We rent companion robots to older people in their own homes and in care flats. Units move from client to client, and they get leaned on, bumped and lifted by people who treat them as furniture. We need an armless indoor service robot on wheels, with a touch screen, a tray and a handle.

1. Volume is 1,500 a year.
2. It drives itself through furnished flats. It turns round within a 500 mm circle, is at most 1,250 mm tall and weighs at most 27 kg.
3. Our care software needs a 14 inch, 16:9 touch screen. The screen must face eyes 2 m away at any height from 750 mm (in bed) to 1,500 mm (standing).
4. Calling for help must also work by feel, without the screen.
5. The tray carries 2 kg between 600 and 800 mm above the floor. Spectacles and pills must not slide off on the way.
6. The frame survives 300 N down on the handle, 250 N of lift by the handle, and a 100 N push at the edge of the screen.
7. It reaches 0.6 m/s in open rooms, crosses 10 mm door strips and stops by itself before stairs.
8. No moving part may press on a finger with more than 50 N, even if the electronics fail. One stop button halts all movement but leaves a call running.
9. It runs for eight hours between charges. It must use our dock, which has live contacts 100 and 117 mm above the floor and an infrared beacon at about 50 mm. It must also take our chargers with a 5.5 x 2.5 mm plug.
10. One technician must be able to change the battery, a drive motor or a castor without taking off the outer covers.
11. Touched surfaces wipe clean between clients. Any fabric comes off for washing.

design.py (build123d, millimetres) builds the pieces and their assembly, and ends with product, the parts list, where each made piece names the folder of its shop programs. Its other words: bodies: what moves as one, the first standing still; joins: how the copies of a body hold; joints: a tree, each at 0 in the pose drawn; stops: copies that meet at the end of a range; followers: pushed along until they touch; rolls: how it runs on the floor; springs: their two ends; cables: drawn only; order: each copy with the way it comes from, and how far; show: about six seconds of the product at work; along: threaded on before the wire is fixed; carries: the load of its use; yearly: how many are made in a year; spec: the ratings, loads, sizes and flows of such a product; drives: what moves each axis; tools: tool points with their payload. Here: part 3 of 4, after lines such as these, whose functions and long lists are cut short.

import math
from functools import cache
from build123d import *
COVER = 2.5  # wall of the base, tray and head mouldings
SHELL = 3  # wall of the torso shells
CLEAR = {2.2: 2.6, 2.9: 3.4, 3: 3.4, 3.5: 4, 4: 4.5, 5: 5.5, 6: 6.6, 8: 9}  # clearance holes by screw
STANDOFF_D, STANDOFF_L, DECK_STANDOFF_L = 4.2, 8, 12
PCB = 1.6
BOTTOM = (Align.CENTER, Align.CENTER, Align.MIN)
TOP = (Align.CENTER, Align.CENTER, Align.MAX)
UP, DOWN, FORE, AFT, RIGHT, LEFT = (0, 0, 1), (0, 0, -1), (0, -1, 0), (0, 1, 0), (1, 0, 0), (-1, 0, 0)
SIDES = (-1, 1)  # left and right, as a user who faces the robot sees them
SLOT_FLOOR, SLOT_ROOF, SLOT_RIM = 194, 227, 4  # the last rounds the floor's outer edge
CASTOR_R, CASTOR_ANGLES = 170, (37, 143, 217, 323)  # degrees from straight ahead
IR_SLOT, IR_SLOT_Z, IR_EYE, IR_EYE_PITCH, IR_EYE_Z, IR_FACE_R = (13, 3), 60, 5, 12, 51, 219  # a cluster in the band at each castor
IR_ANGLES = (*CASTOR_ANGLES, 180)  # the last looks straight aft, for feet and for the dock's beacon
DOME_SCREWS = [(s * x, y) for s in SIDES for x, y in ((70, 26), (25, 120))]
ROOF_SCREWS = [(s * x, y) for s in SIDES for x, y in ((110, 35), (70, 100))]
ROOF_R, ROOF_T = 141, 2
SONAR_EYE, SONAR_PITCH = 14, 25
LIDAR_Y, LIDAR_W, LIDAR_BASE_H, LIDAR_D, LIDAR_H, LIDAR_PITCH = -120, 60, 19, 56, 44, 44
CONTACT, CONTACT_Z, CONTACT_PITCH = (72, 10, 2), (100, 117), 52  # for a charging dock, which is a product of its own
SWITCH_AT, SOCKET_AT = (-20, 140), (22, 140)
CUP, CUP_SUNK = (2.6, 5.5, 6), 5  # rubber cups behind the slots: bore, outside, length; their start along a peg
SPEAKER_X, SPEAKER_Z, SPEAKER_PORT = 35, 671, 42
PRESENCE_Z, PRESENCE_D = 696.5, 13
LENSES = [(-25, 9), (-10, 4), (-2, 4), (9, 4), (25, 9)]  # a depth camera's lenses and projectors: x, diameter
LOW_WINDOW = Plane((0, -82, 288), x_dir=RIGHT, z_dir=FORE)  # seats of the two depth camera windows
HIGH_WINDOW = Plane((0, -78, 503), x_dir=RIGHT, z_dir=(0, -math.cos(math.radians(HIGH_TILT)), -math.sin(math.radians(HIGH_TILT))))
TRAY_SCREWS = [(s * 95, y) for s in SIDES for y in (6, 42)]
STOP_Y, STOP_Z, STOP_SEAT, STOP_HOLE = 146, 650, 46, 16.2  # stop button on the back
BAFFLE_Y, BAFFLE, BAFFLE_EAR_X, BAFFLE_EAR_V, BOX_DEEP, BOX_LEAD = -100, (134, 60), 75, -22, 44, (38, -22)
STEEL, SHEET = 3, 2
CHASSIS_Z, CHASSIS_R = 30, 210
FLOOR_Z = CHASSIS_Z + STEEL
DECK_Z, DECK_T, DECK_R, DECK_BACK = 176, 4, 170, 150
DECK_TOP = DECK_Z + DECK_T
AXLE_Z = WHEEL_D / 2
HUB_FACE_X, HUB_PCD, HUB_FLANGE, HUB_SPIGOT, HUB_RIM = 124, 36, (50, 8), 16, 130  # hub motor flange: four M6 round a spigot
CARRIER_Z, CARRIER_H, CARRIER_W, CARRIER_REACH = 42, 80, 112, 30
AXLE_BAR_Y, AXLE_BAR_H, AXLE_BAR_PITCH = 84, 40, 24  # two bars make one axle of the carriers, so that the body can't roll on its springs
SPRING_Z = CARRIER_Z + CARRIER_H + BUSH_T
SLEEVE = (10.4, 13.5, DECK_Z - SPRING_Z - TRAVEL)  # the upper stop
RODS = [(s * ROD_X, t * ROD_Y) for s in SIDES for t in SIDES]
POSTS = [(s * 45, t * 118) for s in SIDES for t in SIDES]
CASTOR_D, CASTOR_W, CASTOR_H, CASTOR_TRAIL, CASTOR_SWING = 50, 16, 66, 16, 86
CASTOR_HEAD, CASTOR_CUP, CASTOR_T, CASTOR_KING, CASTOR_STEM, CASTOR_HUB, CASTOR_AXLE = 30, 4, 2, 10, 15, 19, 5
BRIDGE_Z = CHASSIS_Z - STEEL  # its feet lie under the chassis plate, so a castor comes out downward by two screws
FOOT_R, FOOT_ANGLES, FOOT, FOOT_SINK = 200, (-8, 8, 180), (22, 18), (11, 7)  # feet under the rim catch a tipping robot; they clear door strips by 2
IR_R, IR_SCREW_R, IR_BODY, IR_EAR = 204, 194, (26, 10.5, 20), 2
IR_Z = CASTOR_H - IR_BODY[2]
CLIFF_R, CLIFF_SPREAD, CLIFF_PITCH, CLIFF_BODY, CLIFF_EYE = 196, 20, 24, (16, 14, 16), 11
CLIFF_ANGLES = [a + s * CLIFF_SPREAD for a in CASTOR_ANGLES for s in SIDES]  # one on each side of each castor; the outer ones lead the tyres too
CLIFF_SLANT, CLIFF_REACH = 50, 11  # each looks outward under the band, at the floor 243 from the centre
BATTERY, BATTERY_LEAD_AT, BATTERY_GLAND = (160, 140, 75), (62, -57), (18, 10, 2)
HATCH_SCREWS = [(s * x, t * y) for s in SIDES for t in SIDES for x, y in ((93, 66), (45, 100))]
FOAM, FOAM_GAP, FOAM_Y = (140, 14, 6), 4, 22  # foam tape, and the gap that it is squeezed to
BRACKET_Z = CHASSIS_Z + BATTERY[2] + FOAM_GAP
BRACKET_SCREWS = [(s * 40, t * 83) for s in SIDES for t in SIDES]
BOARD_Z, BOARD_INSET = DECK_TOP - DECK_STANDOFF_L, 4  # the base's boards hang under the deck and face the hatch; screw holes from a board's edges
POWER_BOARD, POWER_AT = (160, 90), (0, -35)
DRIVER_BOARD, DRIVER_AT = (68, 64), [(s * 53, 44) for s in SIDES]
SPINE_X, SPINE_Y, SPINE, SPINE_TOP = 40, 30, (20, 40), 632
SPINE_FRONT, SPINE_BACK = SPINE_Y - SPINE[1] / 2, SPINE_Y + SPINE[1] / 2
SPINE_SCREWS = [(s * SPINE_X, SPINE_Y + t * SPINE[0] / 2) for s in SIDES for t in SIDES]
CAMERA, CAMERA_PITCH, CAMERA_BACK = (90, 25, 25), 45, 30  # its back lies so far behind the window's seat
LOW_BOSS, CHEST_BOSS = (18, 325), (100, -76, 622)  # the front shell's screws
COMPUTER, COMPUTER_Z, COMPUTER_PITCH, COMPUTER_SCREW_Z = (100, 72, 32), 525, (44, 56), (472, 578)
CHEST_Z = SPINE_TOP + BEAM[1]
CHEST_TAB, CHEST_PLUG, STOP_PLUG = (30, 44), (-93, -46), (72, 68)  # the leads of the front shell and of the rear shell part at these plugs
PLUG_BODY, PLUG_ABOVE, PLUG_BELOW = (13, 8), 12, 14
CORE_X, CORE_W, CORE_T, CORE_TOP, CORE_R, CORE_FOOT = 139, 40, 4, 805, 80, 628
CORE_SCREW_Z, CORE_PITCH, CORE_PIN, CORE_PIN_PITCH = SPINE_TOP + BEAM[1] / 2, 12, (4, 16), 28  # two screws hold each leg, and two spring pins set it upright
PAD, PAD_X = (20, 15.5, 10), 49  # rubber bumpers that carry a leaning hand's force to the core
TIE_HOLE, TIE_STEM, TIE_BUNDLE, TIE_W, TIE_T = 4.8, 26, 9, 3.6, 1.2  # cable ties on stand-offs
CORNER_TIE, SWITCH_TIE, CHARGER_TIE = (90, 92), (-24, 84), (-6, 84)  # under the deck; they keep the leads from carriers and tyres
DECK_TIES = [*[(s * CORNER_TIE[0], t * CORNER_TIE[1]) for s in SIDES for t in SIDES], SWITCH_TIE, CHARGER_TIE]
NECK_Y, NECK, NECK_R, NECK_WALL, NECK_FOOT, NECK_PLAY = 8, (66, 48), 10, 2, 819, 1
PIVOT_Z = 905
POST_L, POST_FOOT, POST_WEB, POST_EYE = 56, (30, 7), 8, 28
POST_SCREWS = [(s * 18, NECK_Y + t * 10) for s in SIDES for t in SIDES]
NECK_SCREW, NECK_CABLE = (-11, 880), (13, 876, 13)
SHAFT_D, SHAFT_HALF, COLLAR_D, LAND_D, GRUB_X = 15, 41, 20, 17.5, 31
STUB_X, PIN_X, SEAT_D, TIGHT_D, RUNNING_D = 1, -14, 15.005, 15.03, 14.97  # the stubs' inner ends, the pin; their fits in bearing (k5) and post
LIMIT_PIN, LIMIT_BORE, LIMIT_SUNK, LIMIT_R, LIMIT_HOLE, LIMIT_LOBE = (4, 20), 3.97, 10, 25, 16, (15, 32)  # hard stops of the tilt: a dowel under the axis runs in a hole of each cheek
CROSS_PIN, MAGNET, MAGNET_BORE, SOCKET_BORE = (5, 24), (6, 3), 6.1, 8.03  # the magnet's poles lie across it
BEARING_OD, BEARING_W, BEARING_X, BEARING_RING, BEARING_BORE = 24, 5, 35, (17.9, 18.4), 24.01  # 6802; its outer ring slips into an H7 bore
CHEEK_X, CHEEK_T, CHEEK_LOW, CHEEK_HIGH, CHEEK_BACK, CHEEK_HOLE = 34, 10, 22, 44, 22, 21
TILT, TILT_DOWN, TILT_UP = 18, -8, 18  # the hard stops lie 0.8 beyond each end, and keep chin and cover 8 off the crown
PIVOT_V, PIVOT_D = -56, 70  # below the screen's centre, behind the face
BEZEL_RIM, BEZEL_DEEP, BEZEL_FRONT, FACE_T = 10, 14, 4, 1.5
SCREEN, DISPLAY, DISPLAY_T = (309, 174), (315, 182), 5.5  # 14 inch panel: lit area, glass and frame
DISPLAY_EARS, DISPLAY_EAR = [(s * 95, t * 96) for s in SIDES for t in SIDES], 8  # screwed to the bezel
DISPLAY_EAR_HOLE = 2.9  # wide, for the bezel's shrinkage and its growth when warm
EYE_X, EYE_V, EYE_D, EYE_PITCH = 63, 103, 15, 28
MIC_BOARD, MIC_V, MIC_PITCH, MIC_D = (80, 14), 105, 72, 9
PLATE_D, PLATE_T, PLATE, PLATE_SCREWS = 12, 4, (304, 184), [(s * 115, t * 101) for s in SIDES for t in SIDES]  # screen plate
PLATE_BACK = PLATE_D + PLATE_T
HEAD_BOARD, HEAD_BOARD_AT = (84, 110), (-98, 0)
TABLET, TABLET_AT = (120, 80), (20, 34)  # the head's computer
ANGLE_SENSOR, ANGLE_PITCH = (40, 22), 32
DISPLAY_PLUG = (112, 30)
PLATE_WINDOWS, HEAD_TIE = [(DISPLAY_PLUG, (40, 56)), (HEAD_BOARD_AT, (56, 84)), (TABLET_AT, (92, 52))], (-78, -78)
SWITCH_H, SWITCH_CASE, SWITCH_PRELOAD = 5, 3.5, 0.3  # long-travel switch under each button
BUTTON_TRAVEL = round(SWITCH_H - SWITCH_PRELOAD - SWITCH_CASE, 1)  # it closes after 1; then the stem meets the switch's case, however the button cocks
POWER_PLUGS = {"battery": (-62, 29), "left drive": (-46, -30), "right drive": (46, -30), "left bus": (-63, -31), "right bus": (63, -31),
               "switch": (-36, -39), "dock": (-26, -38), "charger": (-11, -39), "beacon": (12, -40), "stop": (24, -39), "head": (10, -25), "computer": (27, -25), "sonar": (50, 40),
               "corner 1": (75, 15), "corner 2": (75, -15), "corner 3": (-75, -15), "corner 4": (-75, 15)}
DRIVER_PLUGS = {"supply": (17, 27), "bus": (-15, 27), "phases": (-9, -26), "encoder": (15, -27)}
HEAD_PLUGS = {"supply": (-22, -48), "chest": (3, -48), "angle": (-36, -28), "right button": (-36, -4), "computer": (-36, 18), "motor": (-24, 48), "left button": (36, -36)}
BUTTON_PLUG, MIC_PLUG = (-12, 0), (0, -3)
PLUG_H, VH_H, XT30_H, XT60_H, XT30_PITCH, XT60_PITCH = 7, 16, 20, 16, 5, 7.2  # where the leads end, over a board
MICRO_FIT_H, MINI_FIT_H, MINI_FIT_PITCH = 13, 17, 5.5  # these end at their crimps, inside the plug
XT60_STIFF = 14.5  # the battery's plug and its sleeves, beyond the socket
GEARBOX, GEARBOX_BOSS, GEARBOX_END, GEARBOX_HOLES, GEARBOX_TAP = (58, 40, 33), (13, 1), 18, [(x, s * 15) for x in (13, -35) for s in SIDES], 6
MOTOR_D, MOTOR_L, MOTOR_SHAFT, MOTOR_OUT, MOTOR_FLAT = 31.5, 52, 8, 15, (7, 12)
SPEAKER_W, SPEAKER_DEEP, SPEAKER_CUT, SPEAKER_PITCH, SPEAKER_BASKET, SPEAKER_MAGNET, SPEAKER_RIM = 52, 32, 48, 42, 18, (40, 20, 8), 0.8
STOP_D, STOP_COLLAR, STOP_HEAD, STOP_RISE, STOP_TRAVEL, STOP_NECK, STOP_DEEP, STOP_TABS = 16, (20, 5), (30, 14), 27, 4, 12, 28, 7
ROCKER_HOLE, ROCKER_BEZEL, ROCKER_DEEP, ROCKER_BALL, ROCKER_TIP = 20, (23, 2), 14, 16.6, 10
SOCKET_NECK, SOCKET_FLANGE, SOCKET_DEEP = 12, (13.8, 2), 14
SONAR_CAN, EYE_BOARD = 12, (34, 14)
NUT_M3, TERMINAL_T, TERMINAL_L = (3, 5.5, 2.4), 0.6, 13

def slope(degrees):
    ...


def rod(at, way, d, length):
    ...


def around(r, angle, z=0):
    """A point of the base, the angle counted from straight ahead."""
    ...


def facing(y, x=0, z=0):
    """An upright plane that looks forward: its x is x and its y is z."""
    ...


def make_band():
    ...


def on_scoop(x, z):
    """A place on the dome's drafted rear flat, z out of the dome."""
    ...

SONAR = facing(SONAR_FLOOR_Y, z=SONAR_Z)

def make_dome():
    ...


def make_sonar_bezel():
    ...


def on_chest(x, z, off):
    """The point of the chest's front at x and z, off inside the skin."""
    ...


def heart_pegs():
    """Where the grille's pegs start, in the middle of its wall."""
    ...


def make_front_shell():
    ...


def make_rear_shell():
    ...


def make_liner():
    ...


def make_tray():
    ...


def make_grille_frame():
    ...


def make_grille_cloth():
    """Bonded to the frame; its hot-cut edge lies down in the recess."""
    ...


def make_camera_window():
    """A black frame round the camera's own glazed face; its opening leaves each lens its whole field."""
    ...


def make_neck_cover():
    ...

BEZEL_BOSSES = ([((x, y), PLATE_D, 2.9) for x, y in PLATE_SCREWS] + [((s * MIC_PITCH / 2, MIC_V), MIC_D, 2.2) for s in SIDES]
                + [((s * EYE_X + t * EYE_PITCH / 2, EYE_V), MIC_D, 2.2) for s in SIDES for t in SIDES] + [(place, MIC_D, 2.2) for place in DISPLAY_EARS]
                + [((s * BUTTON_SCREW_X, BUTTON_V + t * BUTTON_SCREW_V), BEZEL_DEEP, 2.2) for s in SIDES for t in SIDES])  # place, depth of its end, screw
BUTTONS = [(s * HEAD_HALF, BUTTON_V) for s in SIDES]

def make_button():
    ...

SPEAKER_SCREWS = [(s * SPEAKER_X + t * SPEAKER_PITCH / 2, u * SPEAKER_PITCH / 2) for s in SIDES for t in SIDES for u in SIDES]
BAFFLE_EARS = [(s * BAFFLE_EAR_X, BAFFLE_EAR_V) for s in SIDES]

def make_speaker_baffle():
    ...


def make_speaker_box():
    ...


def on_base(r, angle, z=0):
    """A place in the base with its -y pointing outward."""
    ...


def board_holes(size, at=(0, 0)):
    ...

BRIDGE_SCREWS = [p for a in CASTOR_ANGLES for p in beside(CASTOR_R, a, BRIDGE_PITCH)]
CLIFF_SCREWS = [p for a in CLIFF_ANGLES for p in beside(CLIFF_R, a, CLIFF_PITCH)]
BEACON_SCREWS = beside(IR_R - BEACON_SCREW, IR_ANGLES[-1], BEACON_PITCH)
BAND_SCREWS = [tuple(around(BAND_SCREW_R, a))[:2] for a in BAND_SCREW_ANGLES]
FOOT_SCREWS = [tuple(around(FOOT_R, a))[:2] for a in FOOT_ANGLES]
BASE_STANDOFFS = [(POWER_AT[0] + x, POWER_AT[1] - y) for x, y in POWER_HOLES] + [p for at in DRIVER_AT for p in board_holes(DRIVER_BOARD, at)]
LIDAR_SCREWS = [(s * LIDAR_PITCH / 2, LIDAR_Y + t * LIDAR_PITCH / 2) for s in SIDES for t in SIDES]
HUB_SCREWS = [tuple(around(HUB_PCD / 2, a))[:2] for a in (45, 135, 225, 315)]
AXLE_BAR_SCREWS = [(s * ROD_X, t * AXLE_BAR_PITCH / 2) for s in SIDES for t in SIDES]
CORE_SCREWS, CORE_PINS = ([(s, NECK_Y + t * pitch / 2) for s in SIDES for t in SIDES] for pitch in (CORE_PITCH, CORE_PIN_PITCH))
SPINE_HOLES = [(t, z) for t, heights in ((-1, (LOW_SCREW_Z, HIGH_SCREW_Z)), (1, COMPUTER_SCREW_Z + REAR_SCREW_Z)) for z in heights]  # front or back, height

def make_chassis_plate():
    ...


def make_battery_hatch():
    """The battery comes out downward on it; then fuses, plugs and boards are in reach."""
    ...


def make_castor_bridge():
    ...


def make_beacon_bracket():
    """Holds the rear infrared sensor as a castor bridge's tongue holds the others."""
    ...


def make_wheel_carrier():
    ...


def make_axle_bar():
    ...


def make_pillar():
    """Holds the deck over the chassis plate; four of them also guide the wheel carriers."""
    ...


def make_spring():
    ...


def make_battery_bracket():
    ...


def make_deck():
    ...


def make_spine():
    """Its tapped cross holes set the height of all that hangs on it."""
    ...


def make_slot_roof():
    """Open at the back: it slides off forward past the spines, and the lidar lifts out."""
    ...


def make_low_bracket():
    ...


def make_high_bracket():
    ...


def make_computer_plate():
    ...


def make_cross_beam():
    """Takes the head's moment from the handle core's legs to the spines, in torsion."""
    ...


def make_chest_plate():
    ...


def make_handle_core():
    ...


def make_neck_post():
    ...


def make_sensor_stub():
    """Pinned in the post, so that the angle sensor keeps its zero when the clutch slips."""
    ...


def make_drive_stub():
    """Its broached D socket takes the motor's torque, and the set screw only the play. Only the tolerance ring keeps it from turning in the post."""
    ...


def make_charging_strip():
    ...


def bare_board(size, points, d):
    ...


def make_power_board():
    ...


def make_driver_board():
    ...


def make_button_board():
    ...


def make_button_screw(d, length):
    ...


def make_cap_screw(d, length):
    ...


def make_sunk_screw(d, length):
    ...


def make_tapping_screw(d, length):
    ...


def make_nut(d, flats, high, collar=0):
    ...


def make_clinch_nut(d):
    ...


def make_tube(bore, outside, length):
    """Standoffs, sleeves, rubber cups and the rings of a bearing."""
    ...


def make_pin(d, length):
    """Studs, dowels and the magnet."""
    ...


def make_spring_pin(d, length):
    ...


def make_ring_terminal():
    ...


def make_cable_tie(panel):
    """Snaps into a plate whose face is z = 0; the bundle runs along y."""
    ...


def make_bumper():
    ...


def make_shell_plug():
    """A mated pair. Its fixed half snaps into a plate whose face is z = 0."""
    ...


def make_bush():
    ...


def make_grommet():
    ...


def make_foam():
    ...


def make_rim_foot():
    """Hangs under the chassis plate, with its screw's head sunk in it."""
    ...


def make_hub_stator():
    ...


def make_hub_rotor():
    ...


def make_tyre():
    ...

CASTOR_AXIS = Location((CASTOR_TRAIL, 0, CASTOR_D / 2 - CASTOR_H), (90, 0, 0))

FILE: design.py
def make_castor_head():
    with BuildPart() as head:
        Cylinder(CASTOR_HEAD / 2, CASTOR_CUP, align=TOP)
        fillet(head.edges().sort_by(Axis.Z)[-1], 2)
        Cylinder(CASTOR_KING / 2, CASTOR_CUP + CASTOR_T + 1, align=TOP)
        with Locations((0, 0, -CASTOR_CUP - CASTOR_T - 0.2)):
            Cylinder(CASTOR_KING / 2 + 2.5, 2, align=TOP)  # the king pin's riveted end
        Cylinder(4, CASTOR_STEM, align=BOTTOM)
    return head.part


def make_castor_fork():
    top, wide = -CASTOR_CUP - 0.1, CASTOR_HUB + 2 * CASTOR_T
    with BuildPart() as fork:
        with BuildSketch(Plane.XY.offset(top)):
            Circle(CASTOR_HEAD / 2)
            Rectangle(20, wide)
            Circle(CASTOR_KING / 2 + 0.05, mode=Mode.SUBTRACT)
        extrude(amount=-CASTOR_T)
        with BuildSketch(*[Plane.XZ.offset(s * (wide - CASTOR_T) / 2) for s in SIDES]):
            Polygon((10, top), (-10, top), (-10, top - 6), (CASTOR_TRAIL - 6, CASTOR_D / 2 - CASTOR_H), (CASTOR_TRAIL + 6, CASTOR_D / 2 - CASTOR_H), align=None)
            with Locations((CASTOR_TRAIL, CASTOR_D / 2 - CASTOR_H)):
                Circle(6.5)
        extrude(amount=CASTOR_T / 2, both=True)
        with Locations(CASTOR_AXIS):
            Cylinder(CASTOR_AXLE / 2, wide + 2)
    return fork.part


def make_castor_wheel():
    with BuildPart() as wheel:
        with Locations(CASTOR_AXIS):
            Cylinder(CASTOR_D / 2, CASTOR_W)
            fillet(wheel.edges().filter_by(GeomType.CIRCLE), 3)
            Cylinder(0.37 * CASTOR_D, CASTOR_W, mode=Mode.SUBTRACT)
            Cylinder(0.37 * CASTOR_D, CASTOR_W / 2)
            Cylinder(6, CASTOR_HUB - 0.4)
            Hole(CASTOR_AXLE / 2 + 0.05)
    return wheel.part


# ================================================================ bought: tilt motor, its face on z = 0
MOTOR_END = GEARBOX_END - GEARBOX[0] - MOTOR_L


def make_tilt_gearbox():
    with BuildPart() as gearbox:
        with Locations((GEARBOX_END - GEARBOX[0] / 2, 0)):
            Box(*GEARBOX, align=TOP)
        fillet(gearbox.edges().filter_by(Axis.Z), 3)
        Cylinder(GEARBOX_BOSS[0] / 2, GEARBOX_BOSS[1], align=BOTTOM)
        Hole(MOTOR_SHAFT / 2 + 0.05)
        with Locations(*GEARBOX_HOLES):
            Hole(2, GEARBOX_TAP)
    return gearbox.part


def make_tilt_motor():
    with BuildPart() as motor:
        add(rod((MOTOR_END, 0, -GEARBOX[2] / 2), RIGHT, MOTOR_D, MOTOR_L))
        fillet(motor.edges().sort_by(Axis.X)[0], 1.5)
        add(rod((MOTOR_END, 0, -GEARBOX[2] / 2), LEFT, 12.6, 2.4))
        with Locations(*[(MOTOR_END - 4, s * 10.4, -GEARBOX[2] / 2) for s in SIDES]):
            Box(8, 0.5, 2.8)  # solder tags
    return motor.part


def make_tilt_motor_shaft():
    with BuildPart() as shaft:
        add(rod((0, 0, -GEARBOX[2]), UP, MOTOR_SHAFT, GEARBOX[2] + MOTOR_OUT))
        chamfer(shaft.edges().filter_by(GeomType.CIRCLE), 0.4)
        with Locations((MOTOR_FLAT[0], 0, MOTOR_OUT)):
            Box(MOTOR_SHAFT, MOTOR_SHAFT, MOTOR_FLAT[1], align=TOP, mode=Mode.SUBTRACT)
    return shaft.part


# ================================================================ bought: battery, computers, display and sensors
def make_battery():
    with BuildPart() as battery:
        Box(*BATTERY, align=BOTTOM)
        fillet(battery.edges(), 4)
        with Locations((*BATTERY_LEAD_AT, BATTERY[2])):
            Box(*BATTERY_GLAND, align=BOTTOM)  # where its XT60 lead leaves
    return battery.part


def make_computer():
    with BuildPart() as computer:
        Box(*COMPUTER, align=BOTTOM)
        fillet(computer.edges().filter_by(Axis.Z), 4)
        with Locations((0, 0, COMPUTER[2])):
            with GridLocations(6, 0, 15, 1):
                Box(3.5, COMPUTER[1], 12, align=TOP, mode=Mode.SUBTRACT)  # fins
            Box(44, 44, 12, align=TOP)  # fan
            Cylinder(20, 8, align=TOP, mode=Mode.SUBTRACT)
            Cylinder(9, 9, align=TOP)
        with Locations(Plane.XY.reverse()):
            with GridLocations(*COMPUTER_PITCH, 2, 2):
                Hole(1.5, 6)
    return computer.part


def make_head_computer():
    with BuildPart() as computer:
        add(bare_board(TABLET, board_holes(TABLET), 3.2))
        Box(TABLET[0] - 20, TABLET[1] - 20, 8, align=BOTTOM)
        with GridLocations(5, 0, 10, 1):
            Box(1.5, 45, 15, align=BOTTOM)  # heat sink
    return computer.part


def make_display():
    """Its glass is as large as its frame; the face panel covers the border and carries nothing."""
    back = FACE_T + DISPLAY_T
    with BuildPart() as display:
        with Locations((0, 0, -FACE_T)):
            Box(*DISPLAY, DISPLAY_T, align=TOP)
        with Locations(*[Location((x, math.copysign(DISPLAY[1] / 2 - PCB, y), -back), 0 if y > 0 else 180) for x, y in DISPLAY_EARS]):  # cranked ears
            Box(DISPLAY_EAR, PCB, MIC_D - back, align=(Align.CENTER, Align.MIN, Align.MAX))
            with Locations((0, 0, back - MIC_D)):
                Box(DISPLAY_EAR, DISPLAY_EAR + PCB, PCB, align=(Align.CENTER, Align.MIN, Align.MAX))
        with Locations(*DISPLAY_EARS):
            Hole(DISPLAY_EAR_HOLE / 2)
        with Locations((*DISPLAY_PLUG, -back)):
            Box(8, 24, 2, align=TOP)
    return display.part


def make_face_camera():
    with BuildPart() as camera:
        with Locations((0, 0, -MIC_D)):
            Box(*EYE_BOARD, PCB, align=TOP)
        Cylinder(EYE_D / 2, MIC_D, align=TOP)
        Hole(3, 0.6)
        with GridLocations(EYE_PITCH, 0, 2, 1):
            Hole(1.2)
    return camera.part

def make_depth_camera():
    with BuildPart() as camera:
        with BuildSketch():
            SlotOverall(*CAMERA[:2])
        extrude(amount=CAMERA[2])
        for x, d in LENSES:
            with Locations((x, 0, CAMERA[2])):
                Hole(d / 2, 1)
        with Locations(Plane.XY.reverse()):
            with GridLocations(CAMERA_PITCH, 0, 2, 1):
                Hole(1.5, 6)
    return camera.part


def make_lidar():
    with BuildPart() as lidar:
        with BuildSketch():
            RectangleRounded(LIDAR_W, LIDAR_W, 10)
        extrude(amount=LIDAR_BASE_H)
        Cylinder(LIDAR_D / 2, LIDAR_H, align=BOTTOM)
        fillet(lidar.edges().sort_by(Axis.Z)[-1], 3)
        with Locations(Plane.XY.reverse()):
            with GridLocations(LIDAR_PITCH, LIDAR_PITCH, 2, 2):
                Hole(2, 8)
    return lidar.part


def make_sonar():
    with BuildPart() as sonar:
        with GridLocations(SONAR_PITCH, 0, 2, 1):
            Cylinder(SONAR_EYE / 2, SONAR_CAN, align=TOP)
            Hole(SONAR_EYE / 2 - 1.2, 1)
        with Locations((0, 0, -SONAR_CAN)):
            Box(45, 20, PCB, align=TOP)
    return sonar.part


def make_infrared_sensor():
    """Hangs under the tongue of a castor bridge or of the beacon bracket, and looks toward -y."""
    with BuildPart() as sensor:
        Box(*IR_BODY, align=(Align.CENTER, Align.MAX, Align.MAX))
        Box(12, IR_R - IR_SCREW_R + 4, IR_EAR, align=(Align.CENTER, Align.MIN, Align.MAX))
        with Locations((0, IR_R - IR_SCREW_R)):
            Hole(CLEAR[3] / 2)
        add([rod((s * IR_EYE_PITCH / 2, -IR_BODY[1], IR_EYE_Z - CASTOR_H), AFT, IR_EYE, 1) for s in SIDES], mode=Mode.SUBTRACT)
    return sensor.part


def make_cliff_sensor():
    """Its barrel slants down toward -y, through a notch in the chassis plate's rim."""
    with BuildPart() as sensor:
        Box(*CLIFF_BODY, align=BOTTOM)
        with Locations(Location((0, -CLIFF_REACH, -STEEL), (-CLIFF_SLANT, 0, 0))):
            Cylinder(CLIFF_EYE / 2, CLIFF_BODY[2], align=BOTTOM)
            Cylinder(CLIFF_EYE / 2 - 1.5, 1, align=BOTTOM, mode=Mode.SUBTRACT)
        with BuildSketch():
            SlotCenterToCenter(CLIFF_PITCH, 7)
        extrude(amount=2)
        with GridLocations(CLIFF_PITCH, 0, 2, 1):
            Hole(CLEAR[3] / 2)
    return sensor.part


def make_presence_sensor():
    with BuildPart() as sensor:
        Cylinder(PRESENCE_D / 2, 14, align=TOP)
        fillet(sensor.edges().sort_by(Axis.Z)[-1], 1.5)
    return sensor.part


def make_angle_sensor():
    with BuildPart() as sensor:
        with BuildSketch():
            SlotOverall(ANGLE_SENSOR[0], 9)
        extrude(amount=2)
        Cylinder(ANGLE_SENSOR[1] / 2 + 1, 9, align=BOTTOM)
        Cylinder(CHEEK_HOLE / 2 - 0.1, 1.5, align=TOP)
        with GridLocations(ANGLE_PITCH, 0, 2, 1):
            Hole(CLEAR[3] / 2)
    return sensor.part


# ================================================================ bought: speakers and switches
def make_speaker_frame():
    mouth, floor = SPEAKER_CUT / 2 - 1.5, SPEAKER_MAGNET[0] / 2 + 2
    with BuildPart() as frame:
        with BuildSketch(Plane.XZ):
            Polygon((0, -SPEAKER_BASKET), (floor, -SPEAKER_BASKET), (mouth + 0.9, 0), (mouth + 0.9, SPEAKER_RIM), (mouth, SPEAKER_RIM), (floor - 0.9, SPEAKER_RIM - SPEAKER_BASKET),
                    (0, SPEAKER_RIM - SPEAKER_BASKET), align=None)
        revolve(axis=Axis.Z)
        with PolarLocations(mouth, 4):
            with Locations((0, 0, -SPEAKER_BASKET / 2)):
                Box(12, 20, SPEAKER_BASKET / 2, mode=Mode.SUBTRACT)
        with BuildSketch():
            RectangleRounded(SPEAKER_W, SPEAKER_W, 5)
            Circle(mouth, mode=Mode.SUBTRACT)
            with GridLocations(SPEAKER_PITCH, SPEAKER_PITCH, 2, 2):
                Circle(CLEAR[2.9] / 2, mode=Mode.SUBTRACT)
        extrude(amount=SPEAKER_RIM)
        with Locations((0, 0, -SPEAKER_BASKET)):
            Cylinder(SPEAKER_MAGNET[0] / 2, SPEAKER_DEEP - SPEAKER_BASKET, align=TOP)  # magnet
            with Locations(*[(s * 3, -SPEAKER_MAGNET[0] / 2 - 1, 0) for s in SIDES]):
                Box(2.4, 4.4, 1.5, align=TOP)  # solder tags
    return frame.part


def make_speaker_cone():
    mouth, coil, low = SPEAKER_CUT / 2 - 1.5, SPEAKER_MAGNET[1] / 2 - 1.4, 3.3 - SPEAKER_BASKET
    with BuildPart() as cone:
        with BuildSketch(Plane.XZ):
            Polygon((mouth + 3, SPEAKER_RIM), (mouth + 3, 2), (mouth + 0.5, 2), (mouth + 0.5, 1.2), (mouth - 4.5, 1.2), (coil, low + 0.4), (0, low + 3.4), (0, low + 3), (coil, low),
                    (mouth - 4.5, SPEAKER_RIM), align=None)
        revolve(axis=Axis.Z)
    return cone.part


def make_stop_body():
    with BuildPart() as body:
        Cylinder(STOP_COLLAR[0] / 2, STOP_COLLAR[1], align=BOTTOM)
        fillet(body.edges().group_by(Axis.Z)[-1], 1.2)
        Cylinder(STOP_D / 2, STOP_NECK, align=TOP)
        Cylinder(STOP_D / 2 - 0.7, STOP_DEEP, align=TOP)  # contact chamber
        with GridLocations(STOP_TABS, STOP_TABS, 2, 2):
            Box(2.8, 0.5, STOP_DEEP + 6, align=TOP)
        with Locations((0, 0, STOP_COLLAR[1])):
            Hole(6.7, STOP_TRAVEL + 1)
    return body.part


def make_stop_head():
    with BuildPart() as head:
        with Locations((0, 0, STOP_RISE)):
            Cylinder(STOP_HEAD[0] / 2, STOP_HEAD[1], align=TOP)
            fillet(head.edges().group_by(Axis.Z)[-1], STOP_HEAD[1] / 2)
            Cylinder(6.6, STOP_RISE - STOP_COLLAR[1] + 1, align=TOP)
    return head.part


def make_stop_nut():
    with BuildPart() as nut:
        with Locations((0, 0, -SHELL)):
            Cylinder(STOP_COLLAR[0] / 2, 4, align=TOP)
        with PolarLocations(STOP_COLLAR[0] / 2, 12):
            Hole(1)
        Hole(STOP_D / 2)
    return nut.part


def make_rocker_body():
    r = ROCKER_HOLE / 2 - 0.15
    with BuildPart() as body:
        Cylinder(ROCKER_BEZEL[0] / 2, ROCKER_BEZEL[1], align=BOTTOM)
        fillet(body.edges().group_by(Axis.Z)[-1], 1)
        Cylinder(r, ROCKER_DEEP, align=TOP)
        with BuildSketch(Plane.XZ):  # sprung wings
            Polygon((r - 1, -COVER), (r - 1, 1 - ROCKER_DEEP), (r - 0.2, 1 - ROCKER_DEEP), (r + 0.9, -COVER - 0.4), (r + 0.1, -COVER), align=None)
            mirror(about=Plane.YZ)
        extrude(amount=2.5, both=True)
        Sphere(ROCKER_BALL / 2 + 0.2, mode=Mode.SUBTRACT)
        with Locations(*[(0, s * 3.5, -ROCKER_DEEP) for s in SIDES]):
            Box(4.8, 0.8, 8, align=TOP)
    return body.part


def make_rocker():
    r = ROCKER_BALL / 2
    with BuildPart() as rocker:
        with Locations(Location((0, 0, 0), (ROCKER_TIP, 0, 0))):
            Sphere(r)
            with Locations((0, 0, -r / 2)):
                Box(2 * r, 2 * r, r, align=TOP, mode=Mode.SUBTRACT)
            for side, align in ((1, Align.MIN), (-1, Align.MAX)):
                with Locations(Location((0, 0, ROCKER_BEZEL[1] - 0.2), (side * ROCKER_TIP, 0, 0))):
                    Box(3 * r, 3 * r, 2 * r, align=(Align.CENTER, align, Align.MIN), mode=Mode.SUBTRACT)
    return rocker.part


def make_socket():
    with BuildPart() as socket:
        Cylinder(SOCKET_NECK / 2, SOCKET_DEEP, align=TOP)
        Cylinder(SOCKET_FLANGE[0] / 2, SOCKET_FLANGE[1], align=BOTTOM)
        with Locations((0, 0, SOCKET_FLANGE[1])):
            Hole(3.15, 10)  # takes a 5.5 x 2.5 barrel plug
        Cylinder(1.2, 9, align=TOP)
        with Locations(*[(0, y, -SOCKET_DEEP) for y in (-4, 0, 4)]):
            Box(2.2, 0.4, 4.5, align=TOP)
    return socket.part


def make_switch_body():
    with BuildPart() as body:
        Box(6, 6, SWITCH_CASE, align=BOTTOM)
        with GridLocations(0, 4.5, 1, 2):
            Box(9, 0.7, 0.3, align=BOTTOM)
        with Locations((0, 0, SWITCH_CASE)):
            Hole(1.8, 1.2 + BUTTON_TRAVEL)
    return body.part


def make_switch_plunger():
    with BuildPart() as plunger:
        with Locations((0, 0, SWITCH_H - SWITCH_PRELOAD)):
            Cylinder(1.75, SWITCH_H - 2.7, align=TOP)
    return plunger.part


# ================================================================ places
def at(point, way=UP):
    return Location(Plane(point, z_dir=way))


def level(points, z, way=UP):
    return [at((x, y, z), way) for x, y in points]


HEAD = Location((0, NECK_Y, PIVOT_Z), (90 - TILT, 0, 0)) * Location((0, -PIVOT_V, PIVOT_D))
FACE = Plane(HEAD)
PIVOT, WHEELS = (0, NECK_Y, PIVOT_Z), ("left", "right")
CARRIERS = [Location((s * HUB_FACE_X, 0, AXLE_Z), 90 - s * 90) for s in SIDES]
HUBS = [place * Location(Plane.YZ) for place in CARRIERS]
BUSHES = [at((x, y, z), way) for x, y in RODS for z, way in ((CARRIER_Z, DOWN), (CARRIER_Z + CARRIER_H, UP))]
AXLE_BARS = [Location(Plane((0, t * AXLE_BAR_Y, AXLE_Z), x_dir=RIGHT, z_dir=(0, t, 0))) for t in SIDES]
CASTORS = [on_base(CASTOR_R, a, CASTOR_H) for a in CASTOR_ANGLES]
SPINE_SEATS = [Plane((s * SPINE_X, SPINE_Y + t * SPINE[1] / 2, z), x_dir=UP, z_dir=(0, t, 0)) for t, z in SPINE_HOLES for s in SIDES]
CAMERAS = [seat.offset(-CAMERA_BACK) for seat in (LOW_WINDOW, HIGH_WINDOW)]
COMPUTER_SEAT = Plane((0, SPINE_BACK, COMPUTER_Z), x_dir=LEFT, z_dir=AFT)
BAFFLE_SEAT = facing(BAFFLE_Y, z=SPEAKER_Z)
SPEAKERS = [facing(BAFFLE_Y, s * SPEAKER_X, SPEAKER_Z) for s in SIDES]
STOP = Plane((0, STOP_Y, STOP_Z), x_dir=LEFT, z_dir=AFT)
STUDS = [Location(on_scoop(0, z)) * Location((s * CONTACT_PITCH / 2, 0)) for z in CONTACT_Z for s in SIDES]
TERMINALS = [place * Location(Plane((0, 0, -COVER - NUT_M3[2]), x_dir=RIGHT, z_dir=DOWN)) for place in STUDS[::2]]
STUBS = [Plane(PIVOT, x_dir=FORE, z_dir=(s, 0, 0)) for s in SIDES]
TIES = [facing(SPINE_BACK, z=z).location for z in COMPUTER_SCREW_Z]
CHEEKS = [HEAD * Location(Plane((s * CHEEK_X, PIVOT_V, -PIVOT_D), x_dir=(0, 1, 0), z_dir=(s, 0, 0))) for s in SIDES]
TILT_MOTOR = CHEEKS[1] * Location((0, 0, CHEEK_T), (0, 180, 0))
BEARINGS = [at((s * BEARING_X, NECK_Y, PIVOT_Z), (s, 0, 0)) for s in SIDES]
BUTTON_BOARDS = [HEAD * Location((x, y, -BEZEL_DEEP - PCB), 0 if x > 0 else 180) for x, y in BUTTONS]
POWER_SEAT, *DRIVER_SEATS = (Location((x, y, BOARD_Z), (180, 0, 0)) for x, y in (POWER_AT, *DRIVER_AT))
HEAD_BOARD_SEAT, TABLET_SEAT = (HEAD * Location((x, y, -PLATE_D - STANDOFF_L), (0, 180, 0)) for x, y in (HEAD_BOARD_AT, TABLET_AT))
MIC_SEAT = HEAD * Location((0, MIC_V, -MIC_D), (0, 180, 0))
SMALL_SCREWS = [((x, y), deep + PCB) for (x, y), deep, d in BEZEL_BOSSES if d == 2.2]


def in_head(points, depth, way=DOWN):
    return [HEAD * at((x, y, -depth), way) for x, y in points]


# ================================================================ cables
BEND = 3.5  # radius, in diameters
RISER_X, COMPUTER_PORT_Y, TABLET_TOP, TIE_Z = 88.5, SPINE_BACK + 12, PLATE_D + STANDOFF_L + 8, DECK_Z - TIE_STEM
HEAD_RISER, COMPUTER_RISER, STOP_RISER = (0, 22), (0, SPINE_Y), (8, 36)  # in the deck's bushing


def cable(d, *route, finish="black rubber"):
    """The route lists a body's name and then the corners that are fast to it. A corner is rounded, by its fourth number if it has one."""
    corners = []
    for item in route:
        if isinstance(item, str):
            body = item
        else:
            corners.append((body, Vector(*tuple(item)[:3]), [*tuple(item)[3:], BEND * d][0]))
    ways = [(b[1] - a[1]).normalized() for a, b in zip(corners, corners[1:])]
    points = [(*corners[0][:2], ways[0])]
    for (body, corner, r), into, out in zip(corners[1:], ways, ways[1:]):
        reach = r * slope(into.get_angle(out) / 2)
        points += [(body, corner - into * reach, into), (body, corner + out * reach, out)]
    points.append((*corners[-1][:2], ways[-1]))
    return {"d": d, "finish": finish, "through": [[body, [round(v, 2) for v in p], [round(v, 3) for v in way]] for body, p, way in points]}


def on(place, *point):
    return (place * Location(point)).position


def head(x, v, depth):
    return on(HEAD, x, v, -depth)


def socket(board, plug, rise, high=PLUG_H):
    """A plug on a board, and the corner above it."""
    return [on(board, *plug, PCB + high), on(board, *plug, PCB + rise)]


def power(plug, rise, high=PLUG_H, aside=0, along=0):
    x, y = POWER_PLUGS[plug]
    return socket(POWER_SEAT, (x + aside, y + along), rise, high)


def power_to_spine(plug, riser, z, high=PLUG_H):
    """From the power board, round and up through the deck."""
    start, corner = power(plug, high + 17, high)
    return [start, corner, (*riser, corner.Z), (*riser, z)]


def through_tie(tie, aside=0, lower=0):
    """From the base's rim toward its middle."""
    x, y = tie
    return [(x + aside, y + math.copysign(1, y) * k, TIE_Z - lower) for k in (22, -14)]


def shell_plug(place, way, reach, aside=0):
    """The upper or lower end of a plug in the chest plate, and the corner in front of it."""
    end = CHEST_Z + STEEL + (PLUG_ABOVE if way == UP else -PLUG_BELOW)
    return [(place[0] + aside, place[1], end + way[2] * k) for k in (0, reach)]


def head_board(plug, rise):
    return socket(HEAD_BOARD_SEAT, HEAD_PLUGS[plug], rise)


def computer_port(x, side, reach):
    """A socket in the lower or upper face of the navigation computer, and the corner in front of it."""
    return [(x, COMPUTER_PORT_Y, COMPUTER_Z + side * (COMPUTER[1] / 2 + k)) for k in (0, reach)]


def tablet_port(x, v, depth):
    return [head(x, v, TABLET_TOP), head(x, v, depth)]


def over_handle(side, y, z, top=CORE_TOP + 6.5, radius=CORE_R + 12):
    """Up from z beside a leg of the handle core, and round its bend."""
    return [(side * (CORE_X + 2), y, z), (side * (CORE_X + 2), y, top, radius)]


def up_the_ties(x, top):
    """Behind the head's cable, through the two ties on the computer plate."""
    return [(x, SPINE_BACK - TIE_STEM + 2.2, z) for z in (COMPUTER_SCREW_Z[0] - 20, top)]


def in_head_tie(dx, v, dd):
    return head(HEAD_TIE[0] + dx, v, PLATE_BACK + TIE_STEM + dd)


def battery_wire(s, colour):
    """The pack's own lead lies in a loop over its bracket: long enough to be unplugged with the hatch lowered."""
    plug, corner = power("battery", XT60_H + XT60_STIFF + 4 * BEND, XT60_H, s * XT60_PITCH / 2)
    x, y, back = BATTERY_LEAD_AT[0] - s * XT60_PITCH / 2, BATTERY_LEAD_AT[1], 10 - s * XT60_PITCH / 2
    return cable(4, "frame", (x, y, CHASSIS_Z + BATTERY[2] + BATTERY_GLAND[2]), (x, y, corner.Z), (x, back, corner.Z), (corner.X, back, corner.Z), corner, plug, finish=colour)


def wheel_cables(s, side, driver):
    spigot, (x, y) = HUB_FACE_X - STEEL, DRIVER_PLUGS["supply"]
    motor = [cable(d, "axle", (s * spigot, v, AXLE_Z), (s * RISER_X, v, AXLE_Z), (s * RISER_X, v, BOARD_Z - PCB - rise), "frame", *socket(driver, DRIVER_PLUGS[plug], rise, high)[::-1])
             for plug, d, v, rise, high in (("phases", 4.5, -3.5, 38, VH_H), ("encoder", 3.5, 3.5, 45, PLUG_H))]
    supply = [cable(3, "frame", *power(f"{side} drive", 31, XT30_H, -t * XT30_PITCH / 2), *socket(driver, (x - t * XT30_PITCH / 2, y), 31, XT30_H)[::-1], finish=colour) for t, colour in POLES]
    return [*motor, *supply, cable(3, "frame", *power(f"{side} bus", 18), *socket(driver, DRIVER_PLUGS["bus"], 18)[::-1])]


def corner_cables(k, angle):
    """From the power board to an infrared sensor, and on to the cliff sensors on each side of it."""
    sensor, top, (s, t) = on_base(IR_R + 3, angle), IR_Z + IR_BODY[2], [math.copysign(1, v) for v in tuple(around(1, angle))[:2]]
    plug, corner = power(f"corner {k}", BOARD_Z - PCB - TIE_Z)
    tie = through_tie((s * CORNER_TIE[0], t * CORNER_TIE[1]))
    return [cable(2.5, "frame", plug, corner, (tie[1][0], corner.Y + t * 8, TIE_Z), tie[0], on(sensor, 0, 0, top + 20), on(sensor, 0, 0, top)),
            *[cable(2, "frame", on(sensor, 9 * u, 0, top), on(sensor, 9 * u, 0, top + 20), around(CLIFF_R, angle + u * CLIFF_SPREAD, top + 20),
                    around(CLIFF_R, angle + u * CLIFF_SPREAD, FLOOR_Z + CLIFF_BODY[2])) for u in SIDES]]


def front_pigtail(d, aside, low, *start):
    """From the front shell to its plug; the hanging loop lets the shell stand 100 off."""
    return cable(d, "frame", *start, (*tuple(start[-1])[:2], low), *shell_plug(CHEST_PLUG, DOWN, CHEST_Z + STEEL - PLUG_BELOW - low, aside)[::-1])


POLES = list(zip(SIDES, ("black rubber", "red rubber")))
CABLES = [
    *[battery_wire(s, colour) for s, colour in POLES],
    cable(4, "frame", *[on(Location(on_scoop(*SWITCH_AT)), 0, 0, -k) for k in (ROCKER_DEEP + 6, 50)], *through_tie(SWITCH_TIE, -2), *power("switch", 42, MICRO_FIT_H)[::-1]),
    cable(4, "frame", *[on(Location(on_scoop(*SOCKET_AT)), 0, 0, -k) for k in (SOCKET_DEEP + 3, 35)], *through_tie(CHARGER_TIE, -2), *power("charger", 36, VH_H)[::-1]),
    *[cable(2, "frame", on(terminal, TERMINAL_L, 0, 1.7), on(terminal, TERMINAL_L + 12, 0, 1.7), *through_tie(SWITCH_TIE, 2, 1.2 * s), *power("dock", 36 + 2 * s, MINI_FIT_H, along=s * MINI_FIT_PITCH / 2)[::-1], finish=colour)
      for (s, colour), terminal in zip(POLES, TERMINALS)],
    *[lead for row in zip(SIDES, WHEELS, DRIVER_SEATS) for lead in wheel_cables(*row)],
    *[lead for k, angle in enumerate(CASTOR_ANGLES, 1) for lead in corner_cables(k, angle)],
    cable(2.5, "frame", *[around(IR_R + 3, IR_ANGLES[-1], IR_Z + IR_BODY[2] + k) for k in (0, 12)], (0, DECK_BACK, IR_Z + IR_BODY[2] + 12), *through_tie(CHARGER_TIE, 2),
          *power("beacon", 42)[::-1]),
    cable(2.5, "frame", *[on(Location(SONAR), 0, 0, -k) for k in (SONAR_CAN + PCB - 1, 40)], (25, -100, TIE_Z - 2), *power("sonar", 18)[::-1]),
    cable(4, "frame", *power_to_spine("computer", COMPUTER_RISER, 390), *computer_port(0, -1, 55)[::-1]),
    cable(3.5, "frame", (0, LIDAR_Y + LIDAR_W / 2, DECK_TOP + 5), (0, -70, DECK_TOP + 5), (-23, 17, DECK_TOP + 5), (-23, 17, 390), *computer_port(-23, -1, 55)[::-1]),
    cable(3.5, "frame", *[CAMERAS[0].from_local_coords((0, 0, -k)) for k in (0, 25)], (16, 17, 300), (16, 17, 390), *computer_port(16, -1, 55)[::-1]),
    cable(3.5, "frame", *[CAMERAS[1].from_local_coords((0, 0, -k)) for k in (0, 25)], (20, 25, 550), (20, 25, 606), *computer_port(20, 1, 45)[::-1]),
    cable(3.5, "frame", *power_to_spine("stop", STOP_RISER, 390, MICRO_FIT_H), *up_the_ties(0, 616), (0, STOP_PLUG[1], 616), *shell_plug(STOP_PLUG, DOWN, 15)[::-1]),
    cable(3.5, "frame", *shell_plug(STOP_PLUG, UP, 33), (-60, 80, 690), (-60, 80, STOP_Z), *[STOP.from_local_coords((0, 0, -k)) for k in (56, STOP_DEEP + 4)]),  # its loop lets the rear shell stand 150 off
    *[front_pigtail(2.5, 1.5 + 2 * s, 565 - 3 * s, *[(s * BOX_LEAD[0], y, SPEAKER_Z + BOX_LEAD[1]) for y in (BAFFLE_Y + SPEAKER_BASKET + 1, -40)]) for s in SIDES],
    front_pigtail(2, -3.5, 556, on_chest(0, PRESENCE_Z, 0) + Vector(0, 14, 0), (0, BAFFLE_Y - 9, PRESENCE_Z), (0, BAFFLE_Y - 9, 630), (0, -80, 600)),
    cable(4, "frame", *shell_plug(CHEST_PLUG, UP, 18), *over_handle(-1, -28, 690), (-8, -25, CORE_TOP + 6.5), (NECK_CABLE[0] - 2, -9, CORE_TOP + 11), (NECK_CABLE[0], -6, NECK_CABLE[1] - 3),
          (NECK_CABLE[0], -30, NECK_CABLE[1] - 3), "head", head(-50, -108, 40), in_head_tie(-2.3, -108, 0), in_head_tie(-2.3, -68, 0), *head_board("chest", 22)[::-1]),
    cable(4.5, "frame", *power_to_spine("head", HEAD_RISER, 612), (0, -22, 616), *over_handle(1, -22, 620), (40, -18, CORE_TOP + 6.5), (NECK_CABLE[0] + 8, -10, CORE_TOP + 10), (NECK_CABLE[0], 1, 850),
          (NECK_CABLE[0], 1, NECK_CABLE[1] + 2), (NECK_CABLE[0], -34, NECK_CABLE[1] + 2), "head", in_head_tie(2, -98, 0), in_head_tie(2, -74, 0),
          (*head_board("supply", 24)[1], 13.5), head_board("supply", 24)[0]),
    cable(4, "frame", *computer_port(-20, 1, 64), (-130, 58, 627), (-137, 54, 662), *over_handle(-1, 35.5, 700, CORE_TOP - 5, CORE_R + 4), (-42, 35, CORE_TOP - 5),
          (-NECK_CABLE[0], 28, CORE_TOP + 11), (-NECK_CABLE[0], 16, 850), (-NECK_CABLE[0], 16, NECK_CABLE[1]), (-NECK_CABLE[0], 56, NECK_CABLE[1]), "head", head(-16, 10, 100), head(-16, 10, TABLET_TOP), finish="blue rubber"),
    cable(3.5, "head", *head_board("computer", 21), *tablet_port(-25, 22, 42)[::-1]),
    cable(2, "head", head(*DISPLAY_PLUG, FACE_T + DISPLAY_T + 2), head(*DISPLAY_PLUG, 40), *tablet_port(62, DISPLAY_PLUG[1], 40)[::-1]),
    *[cable(2.5, "head", head(s * EYE_X, EYE_V, MIC_D + PCB), head(s * EYE_X, EYE_V, 40), *tablet_port(x, 58, 40)[::-1]) for s, x in zip(SIDES, (-24, 62))],
    cable(3, "head", *socket(MIC_SEAT, MIC_PLUG, 28, 2.5), *tablet_port(-12, 58, 39)[::-1]),
    *[cable(1.5, "head", *[on(TILT_MOTOR, MOTOR_END - k, s * 10.4, -GEARBOX[2] / 2) for k in (6, 28)], *socket(HEAD_BOARD_SEAT, (HEAD_PLUGS["motor"][0] - 1.25 * s, HEAD_PLUGS["motor"][1]), 34 - 3 * s)[::-1],
            finish=colour) for s, colour in POLES],
    cable(2, "head", *[on(CHEEKS[0], 0, 0, CHEEK_T + k) for k in (9, 20)], *head_board("angle", 38)[::-1]),
    cable(3, "head", *socket(BUTTON_BOARDS[0], BUTTON_PLUG, -26, -PLUG_H), *head_board("left button", 21)[::-1]),
    cable(3, "head", *socket(BUTTON_BOARDS[1], BUTTON_PLUG, -28, -PLUG_H), head(70, -4, 42), *head_board("right button", 21)[::-1])]

if __name__ == "__main__":
    here = Location()
    bridge, carrier, pillar, spring, spine, strip = make_castor_bridge(), make_wheel_carrier(), make_pillar(), make_spring(), make_spine(), make_charging_strip()
    window, neck_cover, button, driver, button_board = make_camera_window(), make_neck_cover(), make_button(), make_driver_board(), make_button_board()
    castor_head, castor_fork, castor_wheel, axle_bar = make_castor_head(), make_castor_fork(), make_castor_wheel(), make_axle_bar()
    stator, rotor, tyre, bush, sleeve = make_hub_stator(), make_hub_rotor(), make_tyre(), make_bush(), make_tube(*SLEEVE)
    infrared, cliff, depth_camera, face_camera = make_infrared_sensor(), make_cliff_sensor(), make_depth_camera(), make_face_camera()
    speaker, cone, foam, switch, plunger = make_speaker_frame(), make_speaker_cone(), make_foam(), make_switch_body(), make_switch_plunger()
    inner_ring, outer_ring = make_tube(SHAFT_D, BEARING_RING[0], BEARING_W), make_tube(BEARING_RING[1], BEARING_OD, BEARING_W)
    standoff, deck_standoff = (make_tube(3, STANDOFF_D, length) for length in (STANDOFF_L, DECK_STANDOFF_L))
    stud, core_pin, nut_3, nut_8 = make_pin(3, 10), make_spring_pin(*CORE_PIN), make_nut(*NUT_M3), make_nut(8, 13, 6.8, 2.4)
    clinch_3, clinch_4, clinch_5 = (make_clinch_nut(d) for d in (3, 4, 5))
    cup, terminal, tie, deck_tie, plug, bumper = make_tube(*CUP), make_ring_terminal(), make_cable_tie(SHEET), make_cable_tie(DECK_T), make_shell_plug(), make_bumper()
    rim_foot = make_rim_foot()
    m3x5, m3x6, m3x8, m4x6, m4x8, m4x10 = (make_button_screw(*size) for size in ((3, 5), (3, 6), (3, 8), (4, 6), (4, 8), (4, 10)))
    m5x8, m5x12, m5x16, m5x25 = (make_button_screw(5, length) for length in (8, 12, 16, 25))
    cap_4x10, cap_6x10, sunk_4x12, limit_pin = make_cap_screw(4, 10), make_cap_screw(6, 10), make_sunk_screw(4, 12), make_pin(*LIMIT_PIN)
    tap_22, tap_29_short, tap_29, tap_29_long, tap_35, tap_35_long = (make_tapping_screw(*size) for size in ((2.2, 6.5), (2.9, 6.5), (2.9, 9.5), (2.9, 13), (3.5, 13), (3.5, 22)))
    assembly = Compound(children=[
        Location((0, 0, CHASSIS_Z)) * make_chassis_plate(),  # Chassis plate-1
        *[place * clinch_5 for place in level(BRIDGE_SCREWS, FLOOR_Z)],  # Bridge nut
        *[place * clinch_4 for place in level(BAND_SCREWS, CHASSIS_Z, DOWN)],  # Band nut
        *[place * clinch_4 for place in level(HATCH_SCREWS, FLOOR_Z)],  # Hatch nut
        *[on_base(CASTOR_R, a, BRIDGE_Z) * bridge for a in CASTOR_ANGLES],  # Castor bridge
        *[place * m5x8 for place in level(BRIDGE_SCREWS, BRIDGE_Z, DOWN)],  # Bridge screw
        *[place * clinch_5 for place in level(FOOT_SCREWS, FLOOR_Z)],  # Rim foot nut
        *[place * rim_foot for place in level(FOOT_SCREWS, CHASSIS_Z)],  # Rim foot
        *[place * m5x16 for place in level(FOOT_SCREWS, CHASSIS_Z - FOOT[1] + FOOT_SINK[1], DOWN)],  # Rim foot screw
        *[place * castor_head for place in CASTORS],  # Castor head
        *[place * castor_fork for place in CASTORS],  # Castor fork
        *[place * castor_wheel for place in CASTORS],  # Castor wheel
        *[on_base(CASTOR_R, a, CASTOR_H + STEEL) * nut_8 for a in CASTOR_ANGLES],  # Castor nut
        on_base(IR_R, IR_ANGLES[-1], FLOOR_Z) * make_beacon_bracket(),  # Beacon bracket-1
        *[place * m3x6 for place in level(BEACON_SCREWS, FLOOR_Z + STEEL)],  # Beacon screw
        *[on_base(IR_R, a, CASTOR_H) * infrared for a in IR_ANGLES],  # Infrared sensor
        *[at(around(IR_SCREW_R, a, CASTOR_H - IR_EAR), DOWN) * m3x5 for a in IR_ANGLES],  # Infrared screw
        *[on_base(CLIFF_R, a, FLOOR_Z) * cliff for a in CLIFF_ANGLES],  # Cliff sensor
        *[place * m3x5 for place in level(CLIFF_SCREWS, FLOOR_Z + 2)],  # Cliff screw
        Location((0, 0, CHASSIS_Z - SHEET)) * make_battery_hatch(),  # Battery hatch-1
        *[place * m4x8 for place in level(HATCH_SCREWS, CHASSIS_Z - SHEET, DOWN)],  # Hatch screw

        *[place * clinch_4 for place in level(BRACKET_SCREWS, CHASSIS_Z - SHEET, DOWN)],  # Bracket nut
        Location((0, 0, CHASSIS_Z)) * make_battery(),  # Battery-1
        *[Location((0, s * FOAM_Y, BRACKET_Z - FOAM_GAP)) * foam for s in SIDES],  # Battery foam
        Location((0, 0, CHASSIS_Z)) * make_battery_bracket(),  # Battery bracket-1
        *[place * m4x6 for place in level(BRACKET_SCREWS, CHASSIS_Z + SHEET)],  # Bracket screw
        *[place * carrier for place in CARRIERS],  # Wheel carrier
        *[place * bush for place in BUSHES],  # Bush
        *[bar * place * clinch_5 for bar in AXLE_BARS for place in level(AXLE_BAR_SCREWS, -STEEL, DOWN)],  # Axle bar nut
        *[place * axle_bar for place in AXLE_BARS],  # Axle bar
        *[bar * place * m5x8 for bar in AXLE_BARS for place in level(AXLE_BAR_SCREWS, SHEET)],  # Axle bar screw
        *[place * stator for place in HUBS],  # Hub stator
        *[place * rotor for place in HUBS],  # Hub rotor
        *[place * tyre for place in HUBS],  # Tyre
        *[hub * place * cap_6x10 for hub in HUBS for place in level(HUB_SCREWS, -STEEL, DOWN)],  # Hub screw
        *[place * pillar for place in level(RODS + POSTS, FLOOR_Z)],  # Pillar
        *[place * m5x12 for place in level(RODS + POSTS, CHASSIS_Z, DOWN)],  # Pillar foot screw
        *[place * sleeve for place in level(RODS, SPRING_Z)],  # Stop sleeve
        *[place * spring for place in level(RODS, SPRING_Z)],  # Spring
        Location((0, 0, DECK_Z)) * make_deck(),  # Deck-1
        *[place * m5x12 for place in level(RODS + POSTS, DECK_TOP)],  # Deck screw
        *[place * clinch_4 for place in level(DOME_SCREWS, DECK_Z, DOWN)],  # Dome nut
        Location((0, SPINE_Y, DECK_Z)) * make_grommet(),  # Grommet-1
        *[place * deck_standoff for place in level(BASE_STANDOFFS, DECK_TOP, DOWN)],  # Base standoff
        POWER_SEAT * make_power_board(),  # Power board-1
        *[place * driver for place in DRIVER_SEATS],  # Driver board
        *[place * m3x6 for place in level(BASE_STANDOFFS, BOARD_Z - PCB, DOWN)],  # Base board screw
        *[Location((x, y, DECK_Z), (0, 180, 0)) * deck_tie for x, y in DECK_TIES],  # Deck tie
        Location((0, LIDAR_Y, DECK_TOP)) * make_lidar(),  # Lidar-1
        *[place * m4x10 for place in level(LIDAR_SCREWS, DECK_Z, DOWN)],  # Lidar screw
        *[Location((s * SPINE_X, SPINE_Y, DECK_TOP)) * spine for s in SIDES],  # Spine
        *[place * m5x16 for place in level(SPINE_SCREWS, DECK_Z, DOWN)],  # Spine foot screw
        here * make_band(),  # Band-1
        *[place * m4x8 for place in level(BAND_SCREWS, FLOOR_Z + COVER)],  # Band screw
        here * make_dome(),  # Dome-1
        *[place * m4x10 for place in level(DOME_SCREWS, DECK_TOP + COVER)],  # Dome screw
        here * make_sonar_bezel(),  # Sonar bezel-1
        Location(SONAR.offset(1)) * make_sonar(),  # Sonar-1
        *[Location(on_scoop(0, z)) * strip for z in CONTACT_Z],  # Charging strip
        *[place * at((0, 0, CONTACT[2]), DOWN) * stud for place in STUDS],  # Strip stud
        *[place * at((0, 0, -COVER), DOWN) * nut_3 for place in STUDS],  # Strip nut
        *[place * terminal for place in TERMINALS],  # Ring terminal
        *[place * Location((0, 0, TERMINAL_T)) * nut_3 for place in TERMINALS],  # Terminal nut
        Location(on_scoop(*SWITCH_AT)) * make_rocker_body(),  # Power switch-1
        Location(on_scoop(*SWITCH_AT)) * make_rocker(),  # Power rocker-1
        Location(on_scoop(*SOCKET_AT)) * make_socket(),  # Charging socket-1
        Location(on_scoop(*SOCKET_AT)) * at((0, 0, -COVER), DOWN) * make_nut(SOCKET_NECK, 14, 4.3),  # Socket nut-1
        Location((0, 0, SLOT_ROOF)) * make_slot_roof(),  # Slot roof-1
        *[place * tap_29 for place in level(ROOF_SCREWS, SLOT_ROOF + ROOF_T)],  # Roof screw
        here * make_low_bracket(),  # Low camera bracket-1
        here * make_high_bracket(),  # High camera bracket-1
        *[Location(seat) * depth_camera for seat in CAMERAS],  # Depth camera
        *[Location(seat) * at((s * CAMERA_PITCH / 2, 0, -SHEET), DOWN) * m3x6 for seat in CAMERAS for s in SIDES],  # Camera screw
        Location(COMPUTER_SEAT) * make_computer_plate(),  # Computer plate-1
        Location(COMPUTER_SEAT.offset(SHEET)) * make_computer(),  # Navigation computer-1
        *[Location(COMPUTER_SEAT) * at((s * COMPUTER_PITCH[0] / 2, t * COMPUTER_PITCH[1] / 2, 0), DOWN) * m3x6 for s in SIDES for t in SIDES],  # Computer screw
        *[Location(place.offset(SHEET)) * m4x8 for place in SPINE_SEATS[:8]],  # Slot screw
        *[place * tie for place in TIES],  # Cable tie
        here * make_cross_beam(),  # Cross beam-1
        here * make_chest_plate(),  # Chest plate-1
        *[Location((x, y, CHEST_Z + STEEL)) * plug for x, y in (CHEST_PLUG, STOP_PLUG)],  # Shell plug
        *[place * m5x25 for place in level(SPINE_SCREWS, CHEST_Z + STEEL)],  # Spine top screw
        here * make_tray(),  # Tray-1
        *[place * tap_35_long for place in level(TRAY_SCREWS, SPINE_TOP, DOWN)],  # Tray screw
        here * make_liner(),  # Handle liner-1
        here * make_handle_core(),  # Handle core-1
        *[at((s * (CORE_X + CORE_T), y, CORE_SCREW_Z), (s, 0, 0)) * m5x16 for s, y in CORE_SCREWS],  # Core screw
        *[at((s * (CORE_X + CORE_T), y, CORE_SCREW_Z), (s, 0, 0)) * core_pin for s, y in CORE_PINS],  # Core pin
        *[Location((s * PAD_X, 0, CORE_TOP + CORE_T)) * bumper for s in SIDES],  # Crown bumper
        Location(PIVOT) * make_neck_post(),  # Neck post-1
        *[place * m4x10 for place in level(POST_SCREWS, CORE_TOP, DOWN)],  # Post screw
        here * make_front_shell(),  # Front shell-1
        *[at((s * LOW_BOSS[0], CAMERAS[0].origin.Y + SHEET, LOW_BOSS[1]), AFT) * tap_35 for s in SIDES],  # Waist screw
        *[at((s * CHEST_BOSS[0], CHEST_BOSS[1] + STEEL, CHEST_BOSS[2]), AFT) * tap_35 for s in SIDES],  # Chest screw
        *[Location(seat) * window for seat in (LOW_WINDOW, HIGH_WINDOW)],  # Camera window
        at(on_chest(0, PRESENCE_Z, 0), FORE) * make_presence_sensor(),  # Presence sensor-1
        Location(BAFFLE_SEAT) * make_speaker_baffle(),  # Speaker baffle-1
        Location(BAFFLE_SEAT.offset(-COVER)) * make_speaker_box(),  # Speaker box-1
        *[Location(seat) * speaker for seat in SPEAKERS],  # Speaker
        *[Location(seat) * cone for seat in SPEAKERS],  # Speaker cone
        *[Location(BAFFLE_SEAT) * place * tap_29_short for place in level(SPEAKER_SCREWS, SPEAKER_RIM)],  # Speaker screw
        *[Location(BAFFLE_SEAT) * place * tap_29 for place in level(BAFFLE_EARS, -COVER, DOWN)],  # Baffle screw
        *[at(p + Vector(0, CUP_SUNK, 0), AFT) * cup for p in heart_pegs()],  # Peg cup
        here * make_grille_frame(),  # Grille frame-1
        here * make_grille_cloth(),  # Grille cloth-1
        here * make_rear_shell(),  # Rear shell-1
        *[Location(place.offset(SHELL)) * m4x8 for place in SPINE_SEATS[8:]],  # Rear shell screw
        Location(STOP) * make_stop_body(),  # Stop button-1
        Location(STOP) * make_stop_head(),  # Stop mushroom-1
        Location(STOP) * make_stop_nut(),  # Stop ring nut-1
        Location(STUBS[0]) * make_sensor_stub(),  # Sensor stub-1
        Location(facing(NECK_Y - CROSS_PIN[1] / 2, PIN_X, PIVOT_Z)) * make_spring_pin(*CROSS_PIN),  # Cross pin-1
        *[at((s * (POST_L / 2 - LIMIT_SUNK + LIMIT_PIN[1]), NECK_Y, PIVOT_Z - LIMIT_R), (-s, 0, 0)) * limit_pin for s in SIDES],  # Limit pin
        Location(STUBS[1]) * make_drive_stub(),  # Drive stub-1
